**Background**

Builders of welding cells buy robots from a catalogue and set them between tables and positioners. They need a floor-standing six-axis arc welding robot arm, delivered with its welding equipment mounted. The maker is a machine shop. It has no gear grinder, and its mill can't take a piece a metre long.

**Goals**

- Carry 8 kg at the tool face, torch included, with the centre of gravity up to 150 mm ahead of the face and 80 mm off its axis.
- Reach 2.00 m from the turning axis to the wrist centre.
- Weld seams 0.8 to 1.2 m above the floor, out to 2.0 m, with the nozzle pointing straight down.
- Turn a full circle, with a mechanical end to that turn.
- Move the three main axes at 150°/s, the next two at 320°/s and the last at 400°/s.
- Bring the wire tip back within ±0.5 mm.
- Hold any pose when power fails. A trapped person must be freed without the drives.

**Constraints**

- 1,500 a year. A middle-priced machine: cost matters, but not ahead of uptime.
- 650 kg at most, complete. The floor fixing fits in 800 x 800 mm.
- 400 V three-phase supply from a separate cabinet.
- Spatter, fume and grinding dust: IP54.
- Torch: air-cooled, 350 A, with a cable 36 mm across and an end fitting of 38 mm. The cable must not catch on clamps.
- A wire feeder of 6.4 kg rides on the arm. A seam sensor of 0.6 kg sits beside the torch.
- The foot also fits customers' tracks: three M16 bolts on a 500 mm circle.
- Tool face: 100 mm across, 50 mm bore, six M6 and one 6 mm pin hole on an 80 mm circle.

The designer's answer:

**What 8 kg at two metres asks of the joints**

The worst static case is the arm stretched level. The load then sits 350 mm beyond the wrist centre: 200 to the tool face and 150 more. I estimate 35 kg for the lower arm, 40 for the elbow, 10 for the feeder with its bracket, and 30 for forearm and wrist.

- Shoulder: (35 × 0.45 + 40 × 0.9 + 10 × 0.65 + 30 × 1.6 + 8 × 2.2) × 9.81 = 1,215 Nm.
- Elbow: (30 × 0.7 + 8 × 1.3) × 9.81 = 308 Nm.
- Wrist bend: 8 × 9.81 × √(0.35² + 0.08²) = 28 Nm, plus the head's own weight.
- Last axis: 8 × 9.81 × 0.08 = 6.3 Nm.

**Why the arm stands on a pedestal**

With the nozzle vertical, the nozzle's end lies 0.49 m below the wrist centre and 0.33 m ahead of it. A seam at 0.8 m therefore wants the wrist at about 1.3 m. A pedestal of 850 mm plus 445 mm to the shoulder gives 1,295 mm.

The links are 150 mm forward, 900 mm of lower arm, and a forearm of 938 mm set 150 mm above the elbow: 150 + 900 + √(938² + 150²) = 2,000 mm.

Bolted straight to the floor, the shoulder would be at 445 mm. For a seam at 1.2 m the wrist would reach 150 + √(1,850² − 1,245²) = 1,518 mm, and the tip 1.85 m. That misses the 2.0 m.

**Keeping the torch cable off the clamps**

A cable laid over the forearm would wind round it as axis 4 turns ±175°, and hang in loops among the clamps. I run it through the middle of axes 4 and 6 instead. Both have a 50 mm bore, and the 38 mm fitting passes the narrowest place, 44 mm in the torch adapter. In between, the cable bows along the forearm's scooped side.

That decides where the wrist motors go. In the elbow, they would need two tubes inside the axis-4 shaft, all round the cable. With 4 mm walls and 1 mm gaps the stack is 78 mm across before any bearing, and it would shut the cable in. So both 300 W motors lie in a beam beside the cable, and drive the wrist by hypoid gears. The price is that their supply must cross axis 4. Two flat cables wind like clock springs round the shaft, inside an acetal liner.

**Torque without a balancer**

| Axis | Motor torque × ratio × efficiency | Rated | Static need |
|---|---|---|---|
| 2 | 12 × 141 × 0.85 = 1,440 Nm | 1,400 | 1,215 |
| 3 | 4 × 126 × 0.85 = 428 Nm | 410, by the reducer | 308 |
| 4 | 2.4 × 26.25 × 0.95² = 57 Nm | 56 | 28 plus the head and the beam beside the axis |
| 5 | 0.95 × 70 × 0.7 = 47 Nm | 46, by the gears | 28 plus the head |
| 6 | limited by the mitre gears and the cross shaft's bearings | 20 | 6.3 |

By this sum axis 2 manages without a spring balancer, so I leave that out. Axis 1 carries no static torque and is rated at 1,170 Nm by its reducer.

Axes 1 to 3 use bought cycloidal reducers, whose own main bearings carry the next link. Axis 1 has a hollow one, driven by a motor standing to one side, so that six cables can rise through a 52 mm tube. The screw rings work by friction. For axis 2 that is 18 M10 × 27 kN × 0.12 × 0.087 m = 5,070 Nm, against a peak of 3,600 Nm. The M8 ring round that reducer's case and the rings of axes 1 and 3 still need the same sum.

**A full turn that still has an end**

A fixed stop would take its own width out of the circle. Here a 40 mm pin hangs on a dowel in the frame, and a lug on the base swings it aside by 22° before it jams. The frame can pass the lug by about 6 mm at 175 mm radius, or 2°, in either direction. Axes 2 and 3 end on polyurethane dampers, 2° beyond their working range.

**Iron below the elbow, aluminium above**

The frame, lower arm and forearm are closed boxes with few openings. Sand cores make these, and 1,500 a year suits sand patterns.

Base, frame and lower arm are ductile iron. An aluminium lower arm would need 170/70 of the 8 mm wall, about 19 mm, for the same stiffness, and would weigh nearly as much. From the elbow outward the castings are A356. The elbow housing and gear cover are an estimated 6.8 litres; in iron they would add 30 kg, or 265 Nm at the shoulder, more than axis 2 has left.

The lower arm is over a metre long, so it goes on a larger machine than the shop's mill. Who machines 1,500 of them a year is still to be settled with the maker. The pedestal is welded from S235 plate, and its top is bored and tapped after welding.

**Gears without a grinder**

A large wheel warps in hardening, and this shop can't grind it true again. The wheels of axes 4 and 6 are therefore 42CrMo4, tempered first and hobbed last on their ground bores. They run against small case-hardened pinions. The fast pair of axis 1 has induction-hardened teeth and 0.16 mm of backlash, which the reducer divides by 64.

Shims set the hypoid and mitre gears. The spur gears of axes 4 and 6 get their play with the cases shut. Eccentric bushes with 0.2 mm of throw move the axis-4 idler and the axis-6 pinion shaft, and motor 4 shifts in its pilot.

**Cables, oil and brakes**

Power and signals enter a box behind the base. The harness leaves the frame on its left, goes round the back and climbs the lower arm to a connector on the elbow. The welding hose follows on clamps.

Gears run in oil, behind lip seals and O-rings. Every motor has a brake. On axis 2 it holds 24 × 141 = 3,380 Nm. Six buttons on the base release one brake each from a separate 24 V supply. Axes 2 and 3 would then sink, perhaps onto the person trapped, so a hoist has to hold the arm first. Two M8 swivel eyes take its hook, on top of elbow and forearm. Axis 3 needs the forearm's. Axis 2 needs the elbow's, which puts no load on axis 4, or the forearm's if the elbow's stands less than 0.3 m out from the shoulder. The elbow's eye bears most at 0.3 m, with the forearm 52° up: (35 × 0.23 + 40 × 0.45 + 10 × 0.15 + 30 × 0.77 + 8 × 1.14) × 9.81 = 586 Nm, and 586 / 0.3 = 1,950 N, of the 2,940 N that it stands from any side. If axis 4 has turned the forearm's eye under, a sling runs from it up the beam's outer side, 0.16 m beside the axis. With the forearm level and the elbow's eye just inside 0.3 m, the shoulder bears (35 × 0.09 + 40 × 0.19 - 10 × 0.06 + 30 × 0.89 + 8 × 1.49) × 9.81 = 479 Nm, and the sling 479 / 0.85 = 560 N. On axis 4 that makes 90 Nm, and its brake holds 4 × 26.25 = 105. If no eye stands clear of the axis to be released, the hoist has to pull at a slant.

**Order of assembly and service**

1. Weld and machine the pedestal.
2. Join frame, reducer 1, stop pin and base, and bolt them down over two guide sleeves.
3. Add motor 1, then reducer 2, motor 2 and the lower arm.
4. Build the elbow on a bench, set its gears and screw it on.
5. Add forearm, wrist, tilt housing and tool flange; then torch, feeder and hoses.

The wrist comes off forward. Folds in its flat cables let it be drawn out and unplugged.

**Check against the brief**

- Payload: met statically on axes 3 and 6, with 410 Nm against 308 and 20 against 6.3. Axis 2 has 15% in hand on estimated masses, from which hoses and harness still take their share; it isn't proved until they are added, nor are axes 4 and 5 until head and beam are.
- Reach: met, 2,000 mm.
- Seams: met. The tip reaches 2.33 m at 0.8 m height and 2.29 m at 1.2 m.
- Full turn with an end: met at the joint, ±180° and 2° to the stop. Whether pin, dowel and lug bear the drive's peak torque has to be worked out. No damper softens the blow, so a stop from full speed is to be tested. The stretched arm brings ½ × 199 kg m² × 3.05² = 926 J, and centre gear and motor, on estimated inertias, ½ × (0.019 × 195² + 0.0026 × 383²) = 552 J more, so the lug needs a damper. One thicker than the 6 mm to spare would cost the full circle, so the pin must swing wider to match. The welding hose that arches up behind the base stands in the way of a low arm there; its path over the whole turn is to be tested. So a low arm can't yet turn full circle: the hose must leave a lower post and lie round the base, below the arm, with its length and bends still to be worked out.
- Speed: met by motor speed, 175, 360 and 500°/s. Lifting the stretched arm at 150°/s takes 1,215 × 2.62 / 0.85 = 3.7 kW from a 2.5 kW motor, so such moves must be short, and the motor's torque curve must confirm the 10.1 Nm that they take at 3,525 rpm. Axis 5 also turns motor 6, so with both at full speed axis 6 may have only (4,500 − 780) / 52 × 6 = 429°/s.
- Tip within ±0.5 mm: to be tested. Tooth play in axis 4 alone gives up to ±0.26 mm with the torch square to the forearm, and no encoder sits on the outputs.
- Holding: met by brake torque on axis 2, 3,380 Nm against 1,215. Axis 4 has 105 Nm against 28 plus head and beam; the brakes of axes 3, 5 and 6 are yet to be compared with their loads. Hand release: to be tested, with a hoist on the eyes.
- Mass: met by estimate, 570 kg. Floor plate: met, 720 x 700 mm.
- Foot: met, three M16 on a 500 mm circle. Tool face: met, 100 mm across with a 50 mm bore, six M6 and a 6 mm pin hole on an 80 mm circle.
- Torch, feeder and sensor: all have their places, but what hangs on the tool face must be weighed against the 8 kg. Supply: 400 V reaches the motors from a cabinet that isn't in the model.
- Cable clear of clamps: to be tested at full wrist bend.
- IP54: to be tested. Cost: not costed. Uptime: open until the lives of reducers, bearings, gears and flat cables are calculated or tested.

Weak spots: the peak of axis 2, with 123 kg of arm and load 150 mm ahead of axis 1, puts 3,600 + 180 = 3,780 Nm of tilt on reducer 1, which bears 3,920, and sideways inertia comes on top. A run onto the dampers of axis 2 at full speed can tilt it harder still, and is to be tested. So reducer 1 needs stronger main bearings, sized for both; they cost money, mass and room. Axes 4 to 6 have only the controller's limits, so a fault on axis 4 can tear the flat cables. They carry 400 V, so axis 4 needs a mechanical stop that meets before they draw tight; it may cost a few degrees of turn. The unground wheels run at an estimated 730 MPa on their flanks at rated torque, of some 830 allowed.

Open points, none of them in the model that follows; all hold up its release:

- damper on the lug, with a wider swing of the pin
- hose round the base, from a lower post
- bearings of reducer 1
- stop on axis 4

design.py (build123d, millimetres) builds the pieces and their assembly, and ends with product, the parts list, where each made piece names the folder of its shop programs. Part 1 of 8:

FILE: design.py
"""Six-axis arc welding robot, 8 kg, 2.00 m, with hollow upper arm, dress pack and pedestal.

Each link has a frame of its own: x forward, y to the robot's left, z up. A "side" such as "-Y" is where a tool or a screw
comes from; a spot (u, v) gives the two other coordinates, and a "level" the one along that axis.
"""

import math
from functools import cache
from typing import NamedTuple

from build123d import *


# ---------------------------------------------------------------- axes
PEDESTAL_HEIGHT = 850
SHOULDER = (150, 445)  # axis 2: forward of axis 1, above the foot
ARM_LENGTH = 900
ELBOW_OFFSET = 150
FOREARM_LENGTH = 938
WRIST_LENGTH = 200
CLEAR_BORE = 50  # through axes 4 and 6
POSE = (1.5, -25, -11, 0, 35, 0)
RANGES = ((-180, 180), (-95, 155), (-180, 75), (-175, 175), (-120, 120), (-400, 400))
SPEEDS = (175, 175, 175, 360, 360, 500)

BASE = Pos(0, 0, PEDESTAL_HEIGHT) * Rot(0, 0, -90)
FRAME = BASE * Rot(0, 0, POSE[0])
AXIS2 = FRAME * Pos(SHOULDER[0], 0, SHOULDER[1])
ARM = AXIS2 * Rot(0, POSE[1], 0)
AXIS3 = ARM * Pos(0, 0, ARM_LENGTH)
ELBOW = AXIS3 * Rot(0, POSE[2], 0)
AXIS4 = ELBOW * Pos(0, 0, ELBOW_OFFSET)
FOREARM = AXIS4 * Rot(POSE[3], 0, 0)
WRIST = FOREARM * Pos(FOREARM_LENGTH, 0, 0)
TILT = WRIST * Rot(0, POSE[4], 0)
FLANGE = TILT * Rot(POSE[5], 0, 0)

# ---------------------------------------------------------------- shop sizes
STOCK = 3  # on cast faces that are machined
LEAD = 0.5  # lead-in chamfer of seats and shafts
TIGHT, SHRUNK = 0.025, 0.05  # press fits: on 15 and in the centre gear's bearing; on 59. Shaft and bore are ground to IT6
LIGHT = 0.01  # play of the dowel hole in a reducer
DIAMOND_PLAY, DIAMOND_LAND, DIAMOND_FLANK = 0.03, 1, 30  # a diamond pin's head: under its nominal size, width of its two lands, slant of its four flats
DIAMOND_GRIP = 0.016  # its shank is p6, so that it can't turn in its H7 hole
NIP = 0.3  # a ring that clamps a bearing stands this far off the face that it is screwed to
SHIM = 1  # nominal: shims are picked in steps of 0.02 when the gears are set
THROW = 0.2  # of the eccentric bushes; they are drawn in the middle of their range
PUSH = 0.02  # play of keyed and pinned hubs, of the eccentric bushes, and of outer rings that slide home and are held by retaining compound
SLIP, LARGE_SLIP = 0.04, 0.15  # play of pilots, ground and as cut
KEYS = {8: (2, 0.8, 1), 10: (3, 1.2, 1.4), 12: (4, 1.5, 1.8), 16: (5, 2, 2.3), 24: (8, 3, 3.3)}  # DIN 6885, by shaft: width, height above the shaft, depth in the hub
SPRING_PIN = (3, 16)
O_RING_CORD, O_RING_GROOVE = 2, (1.6, 2.7)  # squeezed by a fifth
CORD_GROOVE = (1.5, 3)  # milled; the cord is squeezed by a quarter
RING_LEAD = (1, 30)
SEAL_CONE = 20  # degrees, where a shaft enters a lip seal
SYNC = 3  # width of the two notches that stand in line at the zero of each axis
OVERRUN = 2  # degrees from the ends of axes 2 and 3 to their stops
PITCH = {3: 0.5, 4: 0.7, 5: 0.8, 6: 1, 8: 1.25, 10: 1.5, 12: 1.75, 16: 2}
CLEARANCE = {3: 3.4, 4: 4.5, 5: 5.5, 6: 6.6, 8: 9, 10: 11, 12: 13.5, 16: 18.5}
HEAD = {3: 5.5, 4: 7, 5: 8.5, 6: 10, 8: 13, 10: 16, 12: 18, 16: 24}
KEY = {3: 2.5, 4: 3, 5: 4, 6: 5, 8: 6, 10: 8, 12: 10, 16: 14}
COUNTERBORE = {3: 6.5, 4: 8, 5: 10, 6: 11, 8: 15, 10: 18, 12: 20, 16: 34}
PLUGS = {16: (1.5, 21, 24, 10.5), 10: (1, 14, 16, 6.5)}  # oil plugs DIN 908, by thread: pitch, collar, spot face, length in the hole
BARB_LENGTH = 22
DRILL_POINT = 140
REACH = 155  # a seat or a flat is clear this far above its level
CENTRE = (0, 0)


def ring(radius, count, first=0, about=CENTRE, step=None):
    """Spots on a circle."""
    angles = [math.radians(first + k * (step or 360 / count)) for k in range(count)]
    return tuple((about[0] + radius * math.cos(a), about[1] + radius * math.sin(a)) for a in angles)


def polar(radius, angle, about=CENTRE):
    return ring(radius, 1, angle, about)[0]


def swung(circles, angle, about=CENTRE):
    """Circles (x, z, r) after a turn about y."""
    return tuple((*polar(math.hypot(x, z), math.degrees(math.atan2(z, x)) - angle, about), r) for x, z, r in circles)


def grid(us, vs):
    return tuple((u, v) for u in us for v in vs)


def sign(side):
    return 1 if side[0] == "+" else -1


def opposite(side):
    return "+-"[side[0] == "+"] + side[1]


def point(axis, spot, level):
    u, v = spot
    return {"X": (level, u, v), "Y": (u, level, v), "Z": (u, v, level)}[axis[-1]]


def plane(axis, level):
    return {"X": Plane.YZ.offset(level), "Y": Plane.XZ.offset(-level), "Z": Plane.XY.offset(level)}[axis[-1]]


def facing(side, spot, level):
    """The place of a part whose own z points to that side."""
    return Plane(point(side, spot, level), x_dir=point(side, (1, 0), 0), z_dir=point(side, CENTRE, sign(side))).location


def aimed(side, spot, level, toward=CENTRE):
    """The place of a diamond pin. Its own x, along which it is relieved, points to the pilot or dowel that it works with."""
    return Plane(point(side, spot, level), x_dir=point(side, (toward[0] - spot[0], toward[1] - spot[1]), 0), z_dir=point(side, CENTRE, sign(side))).location


class Seat(NamedTuple):
    """Round faces, bores and counterbores, cut down to a level. mouth: the level of a fit's lead-in; steep: an O-ring goes in."""
    side: str
    spots: tuple
    d: float
    level: float
    mouth: float = None
    steep: bool = False

    @property
    def lead(self):
        """Width and depth of the lead-in."""
        return (RING_LEAD[0], RING_LEAD[0] / math.tan(math.radians(RING_LEAD[1]))) if self.steep else (LEAD, LEAD)


class Mouth(Seat):
    """Only the lead-in of a bore that is cut from its other end."""


class BackFace(Seat):
    """A round face that looks away from the spindle, cut through the bore in its middle."""


class Flat(NamedTuple):
    """A milled face or opening: u0, u1, v0, v1 with round corners."""
    side: str
    box: tuple
    level: float
    r: float = 12


class Groove(Flat):
    """A groove, as for a sealing cord: box and r are its middle line, level its floor."""


class Slot(NamedTuple):
    """A keyway or notch between two spots, milled from a level with a cutter of its width."""
    side: str
    spots: tuple
    level: float
    d: float
    depth: float


class Holes(NamedTuple):
    """Drilled from a level; with a pitch they are tapped to their depth."""
    side: str
    spots: tuple
    level: float
    d: float
    depth: float
    pitch: float = 0
    reamed: bool = False
    tip: float = DRILL_POINT


class Screws(NamedTuple):
    """A pattern of socket cap screws whose heads bear at a level, and the holes that it needs."""
    side: str
    spots: tuple
    level: float
    d: int
    length: int

    def places(self):
        return [facing(self.side, spot, self.level) for spot in self.spots]

    def tapped(self, face):
        return Holes(self.side, self.spots, face, self.d, self.length - abs(face - self.level) + 2 * PITCH[self.d], PITCH[self.d])

    def clear(self, far):
        return Holes(self.side, self.spots, self.level, CLEARANCE[self.d], abs(far - self.level) + 1)

    def clear_from(self, far):
        return self.clear(far)._replace(side=opposite(self.side), level=far)

    def sunk(self, d=None):
        return Seat(self.side, self.spots, d or COUNTERBORE[self.d], self.level)

    def about(self, centre):
        return self._replace(spots=tuple((u + centre[0], v + centre[1]) for u, v in self.spots))


def pin_hole(side, spot, d):
    """For a spring pin, right through a shaft or hub of that diameter."""
    return Holes(side, (spot,), d / 2, SPRING_PIN[0], d + 1)


def oil_port(side, spots, level, wall, d=16):
    pitch, _, face, _ = PLUGS[d]
    return [Seat(side, spots, face, level), Holes(side, spots, level, d, wall + 4, pitch)]


def dowel_holes(side, spots, level, d=6):
    """For half of a 6 x 20, 5 x 16 or 4 x 12 dowel."""
    return Holes(side, spots, level, d, 2 * d - 1, reamed=True)


# The three wheels of axes 4 and 6 are hobbed last, on their finished bores, and run against case-hardened pinions of 26 and less.
# The fast pair of axis 1 has only its teeth induction hardened, and more backlash, which the reducer divides by 64
class Gear(NamedTuple):
    module: float
    teeth: int
    start: float
    end: float
    backlash: float = 0.025  # off each tooth

    @property
    def r(self):
        return self.module * self.teeth / 2

    @property
    def tip(self):
        return self.r + self.module


def meshing(wheel, pinion, direction, wheel_turn=0):
    """How far a pinion that lies in that direction from its wheel is turned, so that the teeth mesh."""
    return direction + 180 + ((direction - wheel_turn) * wheel.teeth / 360 % 1 + 0.5) * 360 / pinion.teeth


class Flange(NamedTuple):
    """A leg bent square from the edge a to b of a sheet, up (1) or down (-1); holes are (along the edge, from the bend, d)."""
    a: tuple
    b: tuple
    way: int
    length: float
    holes: tuple = ()


class Sheet(NamedTuple):
    """Corners are (x, y) or (x, y, radius), anticlockwise; holes are (x, y, d). Bends have a radius of one thickness."""
    t: float
    corners: tuple
    holes: tuple = ()
    flanges: tuple = ()


def holes_for(screws):
    return tuple((u, v, CLEARANCE[screws.d]) for u, v in screws.spots)


def oblong(u0, u1, v0, v1, r):
    """An outline is a belt round circles (u, v, r), anticlockwise; a negative radius is a hollow."""
    return tuple(dict.fromkeys(((u0 + r, v0 + r, r), (u1 - r, v0 + r, r), (u1 - r, v1 - r, r), (u0 + r, v1 - r, r))))


def box_about(spot, size):
    return tuple(c + way * s / 2 for c, s in zip(spot, size) for way in (-1, 1))


def rectangle(u0, u1, v0, v1):
    return ((u0, v0), (u1, v0), (u1, v1), (u0, v1))


def plate(u0, u1, v0, v1, r):
    return ((u0, v0, r), (u1, v0, r), (u1, v1, r), (u0, v1, r))


# ---------------------------------------------------------------- bought drives: catalogue sizes
class Motor(NamedTuple):
    square: float
    length: float
    flange: float
    pilot: float
    circle: float
    screw: int
    shaft: float
    shaft_length: float
    end_thread: int = 0

    def screws(self, side, about, face, length):
        return Screws(side, ring(self.circle / 2, 4, 45, about), face + sign(side) * self.flange, self.screw, length)


class Reducer(NamedTuple):
    """Levels run from the output face toward the motor."""
    d: float
    pilot: float
    bore: float
    output: float
    case: float
    flange: tuple
    length: float
    cranks: float
    sun: float
    hollow: float


LARGE_MOTOR = Motor(130, 282, 14, 110, 145, 8, 24, 45, 8)
ELBOW_MOTOR = Motor(100, 185, 10, 80, 110, 6, 16, 35, 5)
ROLL_MOTOR = Motor(80, 150, 8, 60, 90, 5, 12, 38, 4)
WRIST_MOTOR = Motor(50, 140, 6, 40, 58, 4, 8, 24)
MOTOR_PILOT, SHAFT_COLLAR = 7, 8  # ahead of the flange
SOCKET_THREAD, MOTOR_PLUG = (23, 1, 10), (27, 58)  # keyed M23 sockets of motors 3 to 6: diameter, pitch, length; their plugs: diameter, length
REDUCER1 = Reducer(248, 199, 178, 174, 5, (17, 37), 66, 60, 42, 86)
REDUCER2 = Reducer(244, 208, 200, 196, 9, (9, 71), 80, 52, 13, 40)
REDUCER3 = Reducer(162, 134, 128, 124, 8, (8, 44), 58, 33, 9, 26)
RATIOS = {"axis 1": 64, "axis 2": 141, "axis 3": 126, "axis 5": 70, "axis 6": 13}  # of the bought stages
PILOT_DEPTH = 3
CARRIER_DOWELS = {REDUCER1: polar(66, 0), REDUCER2: polar(87, 45), REDUCER3: polar(53, 220)}  # a diamond pin at each clocks a link on its reducer's pilot


class Damper(NamedTuple):
    half_u: float
    half_v: float
    height: float
    screw: int
    bevel: float = 2


DAMPER_WEB = 5  # what is under a damper's screw head
BUMPER = Damper(22, 30, 14, 6, 4)
STOP_DAMPER, ELBOW_DAMPER = Damper(16, 32, 44, 5), Damper(16, 16, 26, 5)

# ---------------------------------------------------------------- pedestal
PEDESTAL_TOP = (-215, 290, -240, 240)
TOP_T, FLOOR_T, WALL_T = 30, 25, 10  # floor and walls
COLUMN = (-195, 275, -215, 215)
COLUMN_HEIGHT = PEDESTAL_HEIGHT - TOP_T - FLOOR_T
FLOOR_PLATE = (-320, 400, -350, 350)
GUSSET = (110, 150)
GUSSET_SPREAD = 120
HAND_HOLE = (75, 164)  # diameter, below the top

# ---------------------------------------------------------------- base and axis 1
DRUM_R, DRUM_SHOULDER, DRUM_TOP, BASE_WALL = 208, 98, 127, 12  # wall
UNDERSIDE = 8
FOOT_REACH, FOOT_WIDTH, FOOT_HEIGHT = 272, 100, 36
FOOT_BOLTS = Screws("+Z", ring(250, 3), FOOT_HEIGHT + 3, 16, 65)
GUIDE_SLEEVE, SLEEVE_SUNK = (17, 26, 16), 7  # DIN 179, pressed into the pedestal round the two rear bolts, which they locate
SLEEVE_FLOAT = 1  # the second sleeve's seat in the base is a slot toward the first, this much longer each way
RIB_ANGLES = (-132, -96, -72, -48, -24, 24, 48, 72, 96, 132)
RIB_TOP = 141
TAIL_FACE, TAIL_HALF, TAIL_TOP = -284, 150, 188
BASE_HUB = (111, 145)
BASE_PLUG, PLUG_BOSS = (polar(184, 104), 132), 96  # a hose leads the oil of axis 1 to this plug's boss, which stands clear of the rib's thread
DRAIN_AT, DRAIN_D = polar(52, 90), 8  # through the reducer's carrier and the base's hub
STOP_LUG = (-210, -150, 10, 168)  # from, to, half width, top
EARTH_SCREW = Screws("-X", ((112, 128),), TAIL_FACE - 1, 6, 12)
GUARD_TUBE = (52, 60, 306)  # bore, outside, top
CARRIER1_SCREWS = Screws("-Z", ring(66, 12, 15), BASE_HUB[0], 12, 50)
GUARD_SCREWS = Screws("-Z", ring(36, 4, 45), BASE_HUB[0] - 6, 5, 16)
FLOOR_SCREWS = Screws("-Z", ring(DRUM_R - 6, 6, 30), UNDERSIDE - 2, 4, 10)
BOX_BACK, BOX_OUTLINE, BOX_WALL = -368, oblong(-142, 142, 20, 176, 14), 6
BOX_GROOVE = Groove("-X", (-139, 139, 23, 173), TAIL_FACE + CORD_GROOVE[0], 11)
BOX_SCREWS = Screws("-X", grid((-131, 131), (31, 165)), TAIL_FACE - 68, 6, 80)
LID_SCREWS = Screws("+Z", grid((-260,), (-95, 20)), TAIL_TOP + 3, 8, 16)
POST_SCREWS = Screws("+Z", grid((-268, -232), (105,)), TAIL_TOP + 4, 8, 16)
POST_SIDE, POST_X, POST_TOP = 144, (-485, -383), 368
POST_HOSE = (-434, 92)
POST_CLAMP_SCREWS = Screws("+Z", ring(44, 4, 45, POST_HOSE), POST_TOP + 8, 6, 20)
POWER_SOCKET, SIGNAL_SOCKET = (80, 92), (14, 60)
POST_SIDE_SCREWS = Screws("+Y", grid((POST_HOSE[0] - 14, POST_HOSE[0] + 14), (POST_TOP - 24,)), POST_SIDE, 6, 16)
POWER_HOLES, POWER_OPENING = grid((-16, 16), (-51.5, 51.5)), (35, 86)  # bulkhead housing of size 16 B: holes 32 x 103
POWER_SCREWS = Screws("-X", POWER_HOLES, BOX_BACK - 5, 4, 12).about(POWER_SOCKET)
SIGNAL_SCREWS = Screws("-X", grid((-15, 15), (-15, 15)), BOX_BACK - 3, 3, 10).about(SIGNAL_SOCKET)
BOX_INSIDE = BOX_BACK + 12  # the bosses that carry boards and battery
BOARD_T, BOARD_LEVEL = 1.6, BOX_INSIDE + 10
MEASURING_BOARD, BRAKE_BOARD = (104, 74), (104, 40)
MEASURING_AT, BRAKE_AT = (-60, 76), (-60, 136)
BOARD_MARGIN, BOARD_HOLE = 5, 3.2
RESOLVER_PLUGS, LINK_PLUG, BATTERY_PLUG = grid((-31, -13, 18), (-31,)), (46, 14), (-10, 31)  # on the measuring board
BRAKE_PLUGS = ((28, 13), (-14, 13))  # behind the brake board: supply, brakes
BUTTON_PITCH, BUTTON_HOLE = 14, 10
BUTTONS = tuple((BRAKE_AT[0] + (k - 2.5) * BUTTON_PITCH, BRAKE_AT[1]) for k in range(6))
BATTERY_AT = (22, 120)
BATTERY_EARS = grid((0,), (-31, 31))
BATTERY_SCREWS = Screws("+X", BATTERY_EARS, BOX_INSIDE + 2, 3, 6).about(BATTERY_AT)


def board_holes(size, about=CENTRE):
    return grid(*[(c - s / 2 + BOARD_MARGIN, c + s / 2 - BOARD_MARGIN) for c, s in zip(about, size)])


STANDOFFS = Screws("+X", board_holes(MEASURING_BOARD, MEASURING_AT) + board_holes(BRAKE_BOARD, BRAKE_AT), BOX_INSIDE, 3, 6)
BOARD_SCREWS = STANDOFFS._replace(level=BOARD_LEVEL + BOARD_T)

# ---------------------------------------------------------------- frame and axis 2
SKIRT_R, SKIRT_BOTTOM, SKIRT_TOP = 142, BASE_HUB[1] + REDUCER1.flange[1], 292
CASE1_SCREWS = Screws("-Z", ring(112, 18, 10), BASE_HUB[1] + REDUCER1.flange[0], 10, 35)
CENTRE_GEAR, PINION1 = Gear(2, 96, 254, 270, 0.08), Gear(2, 49, 253, 271, 0.08)
CENTRE_GEAR_SCREWS = Screws("+Z", ring(38, 6), CENTRE_GEAR.end - 6, 5, 16)
GEAR_ROOF = 274
CENTRE_BEARING = (100, 125, 13)  # 61820, over the centre gear's teeth
SEAL1 = GEAR_ROOF + CENTRE_BEARING[2] + 1
MOTOR1_AT, MOTOR1_FACE = (-CENTRE_GEAR.r - PINION1.r, 0), 309
MOTOR1_SCREWS = LARGE_MOTOR.screws("+Z", MOTOR1_AT, MOTOR1_FACE, 30)
PINION1_TURN = meshing(CENTRE_GEAR, PINION1, 180)
SHOULDER_R, FRAME_LEFT, FRAME_TOP = 128, 45, 590
OUTPUT2, MOTOR2_FACE = -166, -12
FRAME_RIGHT = OUTPUT2 + REDUCER2.flange[1]
CASE2_SCREWS = Screws("-Y", ring(112, 20, 9), OUTPUT2 + 16, 8, 70)
MOTOR2_SCREWS = LARGE_MOTOR.screws("+Y", SHOULDER, MOTOR2_FACE, 25)
FRAME_WEB = ((150, 238, 16), (208, 268, 24), (*SHOULDER, SHOULDER_R - 1), (58, 556, 14), (2, 540, 20), (-36, 472, -18), (-50, 440, 12), (-50, 292, 12))
CABLE_BOX = ((-47, 324, 15), (66, 324, 15), (0, 440, 15), (-47, 440, 15))
CABLE_BOX_FACE, OUTLET_T = 84, 8
OUTLET_AT, OUTLET_D = (-15, 389), 56
OUTLET_SCREWS = Screws("+Y", ((-52, 319), (68, 319), (2, 445), (-52, 445)), CABLE_BOX_FACE + OUTLET_T, 6, 20)
GROMMET_SCREWS = Screws("+Y", ring(35, 6, 30, OUTLET_AT), CABLE_BOX_FACE + OUTLET_T + 9, 5, 16)
SERVICE_AT = (40, 342)  # a cap on the place of a second outlet, which is not bored
SERVICE_SCREWS = Screws("+Y", (SERVICE_AT,), CABLE_BOX_FACE + OUTLET_T + 12, 6, 20)
# The stop pin hangs on a dowel. The base's lug swings it aside until it lies against its pocket's mouth, 2 degrees past either end of axis 1.
STOP_PIN_AT, STOP_PIN = (175, 0), (40, 150, 276)  # diameter, bottom, top
STOP_PIVOT, STOP_MOUTH, STOP_SWING = 262, 232, 22
STOP_DOWEL = (12, 75, 137)  # diameter, length, inner end
PIVOT_MOUTH, PIVOT_PLUG = 237, 16  # a set screw, as long as it is thick, shuts the dowel in
PIVOT_END = STOP_DOWEL[2] + STOP_DOWEL[1]
STOP_POCKET = round((STOP_PIVOT - STOP_MOUTH) * math.tan(math.radians(STOP_SWING)) + STOP_PIN[0] / 2 / math.cos(math.radians(STOP_SWING)), 1)  # half its length
COLLAR_T, COLLAR_HALF = 4, 54
COLLAR_SCREWS = Screws("-Z", grid((STOP_PIN_AT[0],), (-45.5, 45.5)), STOP_MOUTH - COLLAR_T, 6, 12)
FRONT_SLOT = ((0, 290, 7), (0, 322, 7))
SKIRT_PLUG = ((-8, 254), 148)  # its magnet lies beside the teeth of the centre gear
LEVEL_PLUG = ((MOTOR1_AT[0], 283), 73)  # axis 1 is filled here until the oil spills at 276, over all teeth; warm, it stands half way up the centre gear's bearing
AIR_ROOM, BEARING_VENT = (-120, -70, 38, 295), (-52, 5, 291)  # over the oil: from, to, half width, roof; the groove that lets the air out behind that bearing: to, half width, roof
SKIRT_WINDOW, WINDOW_FLOOR, WINDOW_BACKING = (62, 215), 117, 10  # calibration windows: where, how deep, and the wall behind them
SHOULDER_PLUGS = ring(87, 4, 90, SHOULDER)  # axis 2 is filled at the top one, but only to 25 below its thread, by dip wire: the air above takes up the warm oil
NOTCH_SCREW = Screws("+Y", ((14, 194),), 128, 6, 12)  # it and the next one close the seats of the calibration tool
PAD_SCREW = Screws("+Z", ((156, -66),), FRAME_TOP, 8, 12)
SPARE_BOSS = Holes("+Y", ((-6, 474),), FRAME_LEFT + 10, 8, 12, PITCH[8])
HOSE_BRACKET_SCREWS = Screws("+Y", ((32, 545), (26, 492)), FRAME_LEFT + 2 + 4, 8, 16)
FRAME_HOSE = (-30, FRAME_LEFT + 6 + 38, 582)
FRAME_CLAMP_SCREWS = Screws("+Y", grid((FRAME_HOSE[0] - 40, FRAME_HOSE[0] + 40), (FRAME_HOSE[2],)), FRAME_HOSE[1] + 22, 8, 75)

# ---------------------------------------------------------------- lower arm and axis 3
ARM_OUTLINE = ((0, 0, 94), (0, ARM_LENGTH, 69))
ARM_INNER, ARM_PARTING, ARM_OUTER, ARM_WALL = -132, -170, -224, 8  # wall
OUTPUT3, MOTOR3_FACE = -156, -44
ARM_FLANGES = (106, 76)
ARM2_SCREWS = Screws("-Y", ring(87, 15, 165, step=15) + ring(87, 3, 75, step=15), OUTPUT2 - 20, 10, 35)
ARM3_SCREWS = Screws("-Y", ring(53, 11, -10, step=20) + ring(53, 3, 250, step=20), OUTPUT3 - 17, 8, 30)
WINDOWS, WINDOW = (455, 612), (58, 80, 24)  # along the arm; width, length, corner
CLAMP_STATIONS, CLAMP_SPREAD, CLAMP_FACE = (170, 430, 690), 38, ARM_OUTER - 4
ARM_HOSE_Y, STRAPS, STRAP_WIDTH = -290, (252, 635), 24
ARM_CLAMP_SCREWS = Screws("-Y", grid((-CLAMP_SPREAD, CLAMP_SPREAD), CLAMP_STATIONS[::2]), CLAMP_FACE - 80, 8, 90)
FRONT_DAMPER = Screws("+X", ((ARM_PARTING, 275),), 91 + DAMPER_WEB, 6, 16)  # bumpers on the arm's front and back
REAR_DAMPER = Screws("-X", ((ARM_PARTING, 635),), -81 - DAMPER_WEB, 6, 16)
# Axis 2 ends where a damper on either end of the arm's lower bar meets a lug of the frame
STOP2, STOP3 = ((low - OVERRUN, high + OVERRUN) for low, high in RANGES[1:3])
BAR2_HALF, BAR2, BAR2_TOP = 14, (132, 198), FRAME_RIGHT - 3
LUG2_TOPS = ARM_INNER + 7, ARM_INNER + 3  # the upper lug stays clear of the jaws that hold the skirt
DAMPERS2 = [Screws(side, ((BAR2_TOP - STOP_DAMPER.half_u - 0.5, sum(BAR2) / 2),), sign(side) * (BAR2_HALF + DAMPER_WEB), STOP_DAMPER.screw, 12) for side in ("-X", "+X")]
LUG2_FACE = BAR2_HALF + STOP_DAMPER.height + 0.7  # at the lug's top; its draft takes up the rest
LUGS2 = (swung(((-LUG2_FACE - 4, BAR2[0] + 2, 4), (-LUG2_FACE - 4, BAR2[1] - 2, 4), (-94, BAR2[1] - 8, 4), (-108, BAR2[0] + 2, 4)), STOP2[0], SHOULDER),
         swung(((LUG2_FACE + 4, BAR2[0] + 2, 4), (116, BAR2[0] + 2, 4), (116, BAR2[1] - 22, 4), (LUG2_FACE + 4, BAR2[1] - 2, 4)), STOP2[1], SHOULDER))
# Axis 3 ends where the arm's upper bar meets one of two dampers on an angle of the elbow
ANGLE3, ANGLE3_T, ANGLE3_TOP, BAR3_TOP = (106, 74), 22, -148, -114  # the angle's two faces, x and z; the thickness of its legs
DAMPERS3 = [Screws("-X", ((ANGLE3_TOP + 18, 112),), ANGLE3[0] - DAMPER_WEB, ELBOW_DAMPER.screw, 12), Screws("-Z", ((124, ANGLE3_TOP + 18),), ANGLE3[1] - DAMPER_WEB, ELBOW_DAMPER.screw, 12)]
BAR3_FACES = [face - ELBOW_DAMPER.height - 0.7 - 3 for face in ANGLE3]
BAR3 = (*swung([(BAR3_FACES[0], DAMPERS3[0].spots[0][1] + s, 3) for s in (-14, 14)], STOP3[0], (0, ARM_LENGTH)),
        *swung([(DAMPERS3[1].spots[0][0] + s, BAR3_FACES[1], 3) for s in (14, -14)], STOP3[1], (0, ARM_LENGTH)))
EAR_SCREWS = Screws("+Y", grid((-42, 42), (ARM_LENGTH - 125,)), BAR3_TOP - 6, 6, 12)  # sunk in two ears of that bar; they close the seats of the calibration tool
ARM_NAME_PAD = ((-38, 232, 3), (-24, 217, 3), (24, 217, 3), (38, 232, 3), (24, 247, 3), (-24, 247, 3))

# ---------------------------------------------------------------- elbow and axis 4
BORE4 = (0, ELBOW_OFFSET)
ELBOW_RIGHT = OUTPUT3 + REDUCER3.flange[1]
CASE3_SCREWS = Screws("-Y", ring(73.5, 16, 11.25), OUTPUT3 + 14, 6, 40)
MOTOR3_SCREWS = ELBOW_MOTOR.screws("+Y", CENTRE, MOTOR3_FACE, 20)
WHEEL4, IDLER_PINION = Gear(1.25, 112, 154, 172), Gear(1.25, 16, 152, 174)
IDLER_WHEEL, PINION4 = Gear(1, 90, 128, 142), Gear(1, 24, 127, 143)
IDLER_ANGLE, MOTOR4_ANGLE = -50, 12
IDLER_AT = polar(WHEEL4.r + IDLER_PINION.r, IDLER_ANGLE, BORE4)
MOTOR4_AT, MOTOR4_FACE = polar(IDLER_WHEEL.r + PINION4.r, MOTOR4_ANGLE, IDLER_AT), 102
MOTOR4_SCREWS = ROLL_MOTOR.screws("-X", MOTOR4_AT, MOTOR4_FACE, 20)
IDLER_TURN = meshing(WHEEL4, IDLER_PINION, IDLER_ANGLE)
PINION4_TURN = meshing(IDLER_WHEEL, PINION4, MOTOR4_ANGLE, IDLER_TURN)
PINION4_SCREWS = Screws("+X", (MOTOR4_AT,), PINION4.end + 1.5, 4, 12)
IDLER_BEARINGS = (114, 176)
# The idler's two bushes set the play of the wheel's mesh, with the case shut: a key turns each by the slot in its stub, both slots alike,
# and a screw in the stub then clamps it to the wall. Last, motor 4 is pushed up in its seat
IDLER_BUSH_AT, MOTOR4_FLOAT = polar(THROW, IDLER_ANGLE + 90, IDLER_AT), 0.2
BUSH_D, BUSH_BACK, BUSH_STUB, BUSH_WALL, BUSH_WASHER = 32, 4, 14, 14, (6.4, 20, 3)  # outside; behind the bearing; the stub's diameter; the wall that it passes
BUSH_SEATS = (("-X", IDLER_BEARINGS[0] - BUSH_BACK), ("+X", IDLER_BEARINGS[1] + 8 + BUSH_BACK))  # the side that the stub points to, and the floor
BUSH_FACES = [floor + sign(side) * BUSH_WALL for side, floor in BUSH_SEATS]
BUSH_SCREWS = [Screws(side, (IDLER_BUSH_AT,), face + sign(side) * BUSH_WASHER[2], 6, 12) for (side, _), face in zip(BUSH_SEATS, BUSH_FACES)]
GEAR_CASE = ((-30, 2, 24), (120, 4, 26), (138, 70, 26), (136, 206, 26), (86, 235, 22), (-30, 227, 30), (-74, 180, 24), (-74, 115, 24))
GEAR_ROOM = ((*IDLER_AT, 52), (122, 88, 20), (122, 200, 20), (60, 214, 20), (*BORE4, 76))
CABLE_ROOM = ((-22, 19, 17), (104, 12, 10))
CASE_JOINT, COVER_FRONT, BOSS_FRONT, BOSS_R = 147, 184, 240, 67
CASE_SCREWS = Screws("+X", ((-89, 150), (-62, 220), (10, 247), (88, 247), (152, 208), (154, 140), (154, 70), (128, -9), (50, -12), (-38, -10), (-72, 75)), 168, 6, 35)
CASE_DOWELS = ((-45, 238), (148, 35))  # a round dowel and a diamond pin
TUB = ((-36, -86, 14), (140, -86, 14), (166, -55, 14), (160, 143, 20), (66, 149, 14), (*BORE4, -48), (-36, 84, 14))
TUB_END = ((-32, -48, 14), (136, -48, 14), (162, -24, 14), (156, 137, 20), (70, 143, 14), (*BORE4, -52), (-32, 78, 14))
TUB_RIM, TUB_FRONT, COVER_BACK, COVER_WALL = 65, 104, -100, 4.5
COVER_SCREWS = Screws("-X", ((-38, -90), (138, -90), (168, 30), (163, 148), (66, 152), (-38, 88)), TUB_RIM - 16, 6, 30)
TAIL_END = TUB_RIM
ELBOW_PLUGS, COVER_PLUG = (grid((128,), (186, 222)), 160), ((55, 48), COVER_FRONT - 1)  # level and filler of axis 4; its drain
DRUM_PLUGS, DRUM_FACE = grid((-84,), (-40, 25)), TUB_FRONT + 5  # drain and filler of axis 3
MOTOR3_PAD = ((0, 0, 66.5), (80, -64, 4), (80, 64, 4))
FOAM_T, FOAM_GAP = 3, 2  # between that pad and the rear cover
RIM_RELIEF = 80.5  # the tub's rim is cast back to this height on either side of the pad, and the foam runs on over it
ELBOW_SOCKET, SOCKET_FACE = (4, -62), TUB_FRONT + 6
ELBOW_HOLES, ELBOW_OPENING = grid((-41.5, 41.5), (-16, 16)), (66, 35)  # bulkhead housing of size 10 B: holes 83 x 32
ELBOW_SOCKET_SCREWS = Screws("+X", ELBOW_HOLES, SOCKET_FACE + 5, 4, 12).about(ELBOW_SOCKET)
FEEDER_PAD, TOP_PAD, BRACKET_T = -88, 260, 6
TOP_HOLES = Holes("+Z", grid((112,), (10, 50)), TOP_PAD, 8, 14, PITCH[8])  # the first carries a lifting eye, the other is for equipment
BRACKET_SCREWS = Screws("-X", grid((-90,), (-30, 0, 30)), FEEDER_PAD - BRACKET_T, 8, 20)
# The bearings of axis 4 are a matched pair, back to back, on two ground spacers. The seal ring clamps the outer rings and the wheel
# the inner ones; each stands off the face that it is screwed to. Retaining compound keeps the outer rings fast in the warm aluminium
BEARINGS4, SEAT4 = (180, 221), 100 + PUSH
PRELOAD4 = 0.02  # the inner spacer is this much shorter than the outer, so that the warm cover leaves the pair no play
RING4_REAR, RING4_GROOVE = BOSS_FRONT + NIP, BOSS_FRONT - 4.5
SHAFT4_END, SHAFT4_HEAD = 370, 92
WHEEL4_SCREWS, WHEEL4_DOWELS = Screws("-X", ring(35, 10, 18), WHEEL4.start, 5, 30), ring(35, 2)
RING4_SCREWS = Screws("+X", ring(59, 5, 18), BOSS_FRONT + 9, 5, 20)
RING4_FRONT = BOSS_FRONT + 15
# The wrist's two flat cables pass a notch of the seal ring in a slit bush. Each is wound like a clock spring between the shaft's waist and a liner,
# which lets it wind and unwind by 215 degrees
FLAT_CABLE, CABLE_TURNS, CABLE_PITCH = (1.6, 20), 3.75, 1.8  # thickness and width; from layer to layer where they lie on each other
CABLE_NOTCH, NOTCH_R, CABLE_SLIT = (-15, 15, -75, -55), 3.5, (-62, -58)  # the slit slants: where it begins and ends
BUSH_LIP = 1.3  # the slit bush stands this proud of the seal ring, and the duct lid's edge presses into it
WAIST4, LINER = (68, 266.5, 335.5), (112, 116, 326)  # diameter, from, to; bore, outside, front
COILS, CABLE_TIE = (281, 304), 330
LINER_SCREWS = Screws("+X", ring(53, 4, -18, step=72), RING4_FRONT + 3, 3, 10)
FOREARM_DOWEL = polar(37, 0)
DUCT = (-40, 14, 10, ELBOW_OFFSET - BOSS_R)  # it leaves the bearings their whole boss
DUCT_RAMP = (13, 12, 8)  # up to the seal ring's notch, ahead of the front bearing: half width, length, rise
DUCT_SCREWS = Screws("+X", grid((-46, 20), (14, 62)), BOSS_FRONT + 2, 4, 10)
LAMP_FACE = COVER_FRONT + 7
LAMP_SCREWS = Screws("+X", ((100, 222),), LAMP_FACE + 4, 5, 12)
POST_BOSS = Screws("+X", ((128, 104),), 228, 8, 12)

# ---------------------------------------------------------------- forearm
ROOT_REAR, ROOT_FRONT, BEAM_END = 258, 386, 828
BEAM_INNER, BEAM_OUTER, BEAM_WALL = 50, 155, 6  # wall
PAD_FACE = 159  # name pad, band and flange
ROOT_HALF, END_HALF, ROOT_MOUTH = BOSS_R, 60, 123
FOREARM_SCREWS = Screws("+X", ring(37, 8, 22.5), ROOT_FRONT, 8, 30)
BACK_PLATE_SCREWS = Screws("-X", grid((80, 140), (-47, 47)), ROOT_REAR - 3, 5, 12)
ROOT_BRACKET_SCREWS = Screws("-X", ((145, 0), (77, 25)), BACK_PLATE_SCREWS.level - 2, 5, 12)
OUTER_NOSE_SCREWS = Screws("-X", grid((151,), (-56, 56)), BEAM_END - 20, 6, 30)
INNER_NOSE_SCREWS = Screws("+X", grid((61,), (-44, -15, 15, 44)), BEAM_END + 14, 6, 25)
NOSE_DOWELS = grid((73,), (-30, 30))  # a round dowel and a diamond pin
BEAM_CAP = ((570, 108), -68)
CAP_SEAT = Holes("-Z", BEAM_CAP[:1], BEAM_CAP[1], 40, 7, reamed=True, tip=118)  # 40 H8 for the sealing cap, which stops on the core drill's cone
CLIP_HOLES = Holes("-Z", grid((625, 695), (80,)), -69, 5, 8, PITCH[5])
FOREARM_HOLES = Holes("+Z", grid((520, 662), (105,)), 68, 8, 16, PITCH[8])  # the first is for equipment, the other carries a lifting eye


def at_wrist(screws):
    return screws._replace(level=screws.level - FOREARM_LENGTH)


# ---------------------------------------------------------------- wrist, about the wrist centre
WRIST_REAR = BEAM_END - FOREARM_LENGTH
DRUM5_R, DRUM5 = 58, (81, 152)
BEARING5, BEARING6 = (83, 96), (162, 175)  # crossed rollers
TILT_FACE, TILT_INNER, HUB5_R = 70, 24, 48
# Ring 5 is screwed flat to the spindle's end. The bearing's inner ring lies between two shims: the one on the spindle's collar sets ring 5,
# and the one at the ring's hub is picked to fill the room that is left
SPINDLE_COLLAR, RING5_HUB = BEARING5[0] - SHIM, BEARING5[1] + SHIM
SPINDLE_END = RING5_HUB + 3
HYPOID_OFFSET, HYPOID_R, HYPOID_PINION = 26, 42, 6
RING5_FACE, RING6_FACE = 108, 123.5
MOTOR5_AT = (RING5_FACE + HYPOID_PINION + 0.5, HYPOID_OFFSET)
MOTOR6_AT = (RING6_FACE - HYPOID_PINION - 0.5, -HYPOID_OFFSET)
WRIST_MOTOR_SCREWS = [WRIST_MOTOR.screws("-X", at, WRIST_REAR, 16) for at in (MOTOR5_AT, MOTOR6_AT)]
TAPER = (17, 40, 13.25, 12, 11)  # 30203: bore, outside, width, cone, cup
PINION_BEARINGS = (MOTOR_PILOT + 2, 57)  # backs of the cups, ahead of the motor's flange: the front shim sets the pinion, the rear one the preload
WRIST_PLUG, CAP_PLUG, HEAD_PLUG = ((-72, 14), 139), (polar(18, 70), DRUM5[1] + 4.5), (-42, 0)  # the wrist is one oil room, through its open bearings
SPINDLE_PILOT = (37, TILT_FACE - 4.5)
RING5_SCREWS = Screws("-Y", ring(50, 8, 22.5), TILT_FACE + 5.5, 4, 16)
COVER_RING = 86.8  # the O-rings of both seal rings
RING5_GROOVE = Groove("-Y", (-COVER_RING / 2 - 1, COVER_RING / 2 + 1) * 2, DRUM5[0] + O_RING_GROOVE[0] - NIP, COVER_RING / 2 + 1)
HYPOID5_SCREWS = Screws("+Y", ring(19.5, 8), RING5_FACE - 3, 5, 12)
HYPOID5_DOWEL, TILT_DOWEL = polar(19.5, 22.5), polar(29, 150)
CAP_SCREWS = Screws("+Y", ring(51.5, 6, 30), DRUM5[1] + 2, 4, 10)
TILT_SCREWS = Screws("-Y", ring(29, 3, 55, step=35) + ring(29, 3, 235, step=35), TILT_INNER + 7, 5, 45)
CROSS_BEARINGS, NECK_BEARINGS = (73, 90), (23, 116)  # a shim behind each outer ring sets the mitre gear and takes up the end play
RING6_HUB, CROSS_END, CAP_GROOVE = CROSS_BEARINGS[1] + 8 + SHIM, 134, DRUM5[1] - 3.5  # this shim sets ring 6
CROSS_KEY_AT = 112
CROSS_KEY = Slot("+X", grid((CROSS_KEY_AT - 6.5, CROSS_KEY_AT + 6.5), (0,)), 5, KEYS[10][0], KEYS[10][0] - KEYS[10][1])
CROSS_SCREW = Screws("+Y", (CENTRE,), CROSS_END + 1.5, 4, 12)
MITRE_BORE, MITRE_PIN, PINION6_PIN = 10, 19, 128
MITRE = Gear(1.5, 18, 9, 23, 0.02)  # start and end are measured from the cones' apex
GEAR6, PINION6 = Gear(1, 80, 135, 147), Gear(1, 20, 134, 148)
NECK_AT = (GEAR6.r + PINION6.r, 0)
# The neck's bush sets the play of the spur pair, with the wrist shut: two set screws bear on the floor of its notch, one on either side of the shaft.
# One in and one out rocks it; both tight lock it and press it into its seat. Their thread locker seals them
NECK_BUSH_AT, NECK_BUSH_D, NECK_BUSH_FLOOR = (NECK_AT[0], -THROW), 28, NECK_BEARINGS[1] - 12

NECK_SET_SCREWS = Screws("+Y", grid((NECK_BUSH_FLOOR + 6,), (-THROW - 12, -THROW + 12)), NECK_AT[0] + 16, 5, 16)
NECK_RING = 30  # the O-ring round the bush, where the oil crosses into the flange housing
NECK_TURN = 180 / MITRE.teeth
GEAR6_TURN = meshing(PINION6, GEAR6, 180, NECK_TURN)
HEAD_REAR, HEAD_FRONT, HEAD_R = 122, 181, 57
RING6_GROOVE, SEAL6 = BEARING6[0] + 15.6, HEAD_REAR + 3  # the rear seal goes in from the front, against a lip
HEAD_SCREWS = Screws("+X", grid((60,), (-23, 23)) + grid((51,), (-39, 39)), HEAD_REAR + 26, 6, 35)
HEAD_DOWELS = grid((40,), (-42, 42))  # a round dowel and a diamond pin
RING6_COVER_SCREWS = Screws("-X", ring(50.5, 6, 30), HEAD_REAR + 5.5, 4, 60)
GUARD_FACE = BEAM_INNER + 1  # of the block that keeps the torch cable off the wrist's flange
WRIST_GUARD_SCREWS = Screws("-Y", grid((WRIST_REAR + 8,), (-29, 29)), GUARD_FACE - 8, 5, 20)

# ---------------------------------------------------------------- tool and feeder
ADAPTER_T = 14
TOOL_SCREWS = Screws("+X", ring(40, 6, 30), WRIST_LENGTH + 7, 6, 16)
TOOL_PIN, TOOL_PILOT = polar(40, 180), 4  # the pin clocks adapter, sensor plate and torch, the adapter's spigots centre them
SENSOR_PLATE_T = 5
MOUNT_FACE = WRIST_LENGTH + ADAPTER_T + SENSOR_PLATE_T
MOUNT_SCREWS = Screws("+X", ring(37, 2, 60, step=60) + ring(37, 2, 240, step=60), MOUNT_FACE + 8, 5, 25)
SENSOR_SCREWS = Screws("-X", grid((85,), (-25, 35)), MOUNT_FACE - SENSOR_PLATE_T, 5, 12)
NOZZLE = ((533, -1), 39, 80)  # where it starts, its slant, its length
FEEDER = (-394, -126, -64, 78, 80, 292)
HOOD_SCREWS = [Screws(side, grid((FEEDER[0] + 30, FEEDER[1] - 30), (FEEDER[4] + 42,)), level, 4, 8) for side, level in (("-Y", FEEDER[2]), ("+Y", FEEDER[3]))]
FEEDER_SCREWS = Screws("-Z", grid((-350, -170), (-25, 55)), FEEDER[4] - BRACKET_T, 6, 16)
FEEDER_POWER, FEEDER_CONTROL = (-345, 15), (50, FEEDER[4] + 15)  # the welding lead's boot under it, the socket behind it
BRACKET_SIDE = -62


# ================================================================ modelling helpers
def tangents(circles):
    """The straight runs of a belt round circles."""
    runs = []
    for (u0, v0, r0), (u1, v1, r1) in zip(circles, circles[1:] + circles[:1]):
        normal = math.atan2(v1 - v0, u1 - u0) - math.acos((r0 - r1) / math.hypot(u1 - u0, v1 - v0))
        runs.append(((u0 + r0 * math.cos(normal), v0 + r0 * math.sin(normal)), (u1 + r1 * math.cos(normal), v1 + r1 * math.sin(normal)), normal))
    return runs


def belt(axis, level, circles, inset=0):
    circles = [(u, v, r - inset) for u, v, r in circles]
    with BuildSketch(plane(axis, level)) as outline:
        if len(circles) == 1:
            with Locations(circles[0][:2]):
                Circle(circles[0][2])
        else:
            runs = tangents(circles)
            with BuildLine():
                for (u, v, r), before, after in zip(circles, runs[-1:] + runs, runs):
                    sweep = (after[2] - before[2]) % math.tau - (math.tau if r < 0 else 0)
                    ThreePointArc(before[1], polar(r, math.degrees(before[2] + sweep / 2), (u, v)), after[0])
                    Line(after[0], after[1])
            make_face()
    return outline.sketch


def drafted(axis, circles, *levels, ends=(0, 0)):
    """A solid through (level, inset) or (level, inset, other outline), with its lower and upper rim rounded."""
    with BuildPart() as body:
        loft([belt(axis, level[0], level[2] if len(level) > 2 else circles, level[1]) for level in levels], ruled=True)
        for end, radius in zip((0, -1), ends):
            if radius:
                fillet(body.faces().sort_by(getattr(Axis, axis))[end].edges(), radius)
    return body.part


def boss(axis, spot, d, root, top, edge=2):
    """A round pad with 2 degrees of draft."""
    levels = sorted([(root, -0.035 * abs(top - root)), (top, 0)])
    return drafted(axis, ((*spot, d / 2),), *levels, ends=(0, edge) if top > root else (edge, 0))


def pad(axis, circles, root, top, edge=2):
    levels = sorted([(root, -0.026 * abs(top - root)), (top, 0)])
    return drafted(axis, circles, *levels, ends=(0, edge) if top > root else (edge, 0))


def blend(link, solid, radius):
    """Adds a solid to the link that is being built, with a fillet where the two meet."""
    add(solid)
    fillet(link.edges(Select.NEW), radius)


def polygon(on, corners):
    """A sketch through (u, v) or (u, v, corner radius)."""
    with BuildSketch(on) as outline:
        with BuildLine():
            Polyline(*[c[:2] for c in corners], close=True)
        make_face()
        for c in corners:
            if len(c) > 2:
                fillet(outline.vertices().sort_by_distance((*c[:2], 0))[0], c[2])
    return outline.sketch


def broken(profile, lead=LEAD):
    """A turned profile (radius, level) with a lead-in on each outside corner."""
    area = sum(a[0] * b[1] - b[0] * a[1] for a, b in zip(profile, profile[1:] + profile[:1]))
    points = []
    for a, b, c in zip(profile[-1:] + profile, profile, profile[1:] + profile[:1]):
        back, on = Vector(a) - Vector(b), Vector(c) - Vector(b)
        if b[0] > 3.5 and on.cross(back).Z * area > 0 and abs(on.dot(back)) < 1e-6 and min(back.length, on.length) > 2.2 * lead:
            points += [tuple(Vector(b) + way.normalized() * lead)[:2] for way in (back, on)]
        else:
            points.append(b)
    return tuple(points)


def coned(profile, d, level, depth=2):
    """A turned profile with a cone at that corner, which opens a seal's lip."""
    k = profile.index((d / 2, level))
    onward = profile[k + 1][0] == d / 2
    along = math.copysign(depth / math.tan(math.radians(SEAL_CONE)), profile[k + 1 if onward else k - 1][1] - level)
    return (*profile[:k], *((d / 2 - depth, level), (d / 2, level + along))[::1 if onward else -1], *profile[k + 1:])


def turned(axis, profile, spot=CENTRE, mode=Mode.ADD):
    """Revolves (radius, level) about an axis through a spot."""
    along, across = Vector(point(axis, CENTRE, 1)), Vector(point(axis, (1, 0), 0))
    on = Plane(point(axis, spot, 0), x_dir=across, z_dir=across.cross(along))
    revolve(polygon(on, profile), Axis(on.origin, along), mode=mode)


def sleeve(inner, outer, start, end):
    return ((inner / 2, start), (outer / 2, start), (outer / 2, end), (inner / 2, end))


def rod(axis, spots, d, start, end, mode=Mode.ADD):
    with Locations(*[facing("+" + axis, spot, (start + end) / 2) for spot in spots]):
        Cylinder(d / 2, abs(end - start), mode=mode)


def prism(axis, circles, start, end, mode=Mode.ADD):
    extrude(belt(axis, start, circles), abs(end - start), dir=point(axis, CENTRE, end - start), mode=mode)


def block(x0, x1, y0, y1, z0, z1, mode=Mode.ADD):
    with Locations(((x0 + x1) / 2, (y0 + y1) / 2, (z0 + z1) / 2)):
        Box(x1 - x0, y1 - y0, z1 - z0, mode=mode)


def o_ring_groove(axis, seat, level):
    turned(axis, sleeve(seat - 2 * O_RING_GROOVE[0], seat + 1, level - O_RING_GROOVE[1] / 2, level + O_RING_GROOVE[1] / 2), mode=Mode.SUBTRACT)


def keyway(axis, shaft, start, end):
    """In a hub, on the first cross axis."""
    width, _, depth = KEYS[shaft]
    extrude(polygon(plane(axis, start), rectangle(0, shaft / 2 + depth, -width / 2, width / 2)), end - start, dir=point(axis, CENTRE, 1), mode=Mode.SUBTRACT)


def bored_profile(feature):
    """What a feature takes away round each of its spots: (radius, height above its level)."""
    r = feature.d / 2
    if isinstance(feature, Seat):
        if feature.mouth is None:
            return sleeve(0, feature.d, 0, REACH)
        mouth = abs(feature.mouth - feature.level)
        if isinstance(feature, Mouth):
            return ((0, 0), (r + feature.lead[0] * (1 - mouth / feature.lead[1]), 0), (r + feature.lead[0], mouth), (0, mouth))
        return ((0, 0), (r, 0), (r, mouth - feature.lead[1]), (r + feature.lead[0], mouth), (0, mouth))
    core = r - feature.pitch / 2
    depth = feature.depth + 2 * feature.pitch
    thread = ((core, -feature.depth), (r, -feature.depth)) if feature.pitch else ()
    return ((0, -depth - core / math.tan(math.radians(feature.tip / 2))), (core, -depth), *thread, (r, 1), (0, 1))
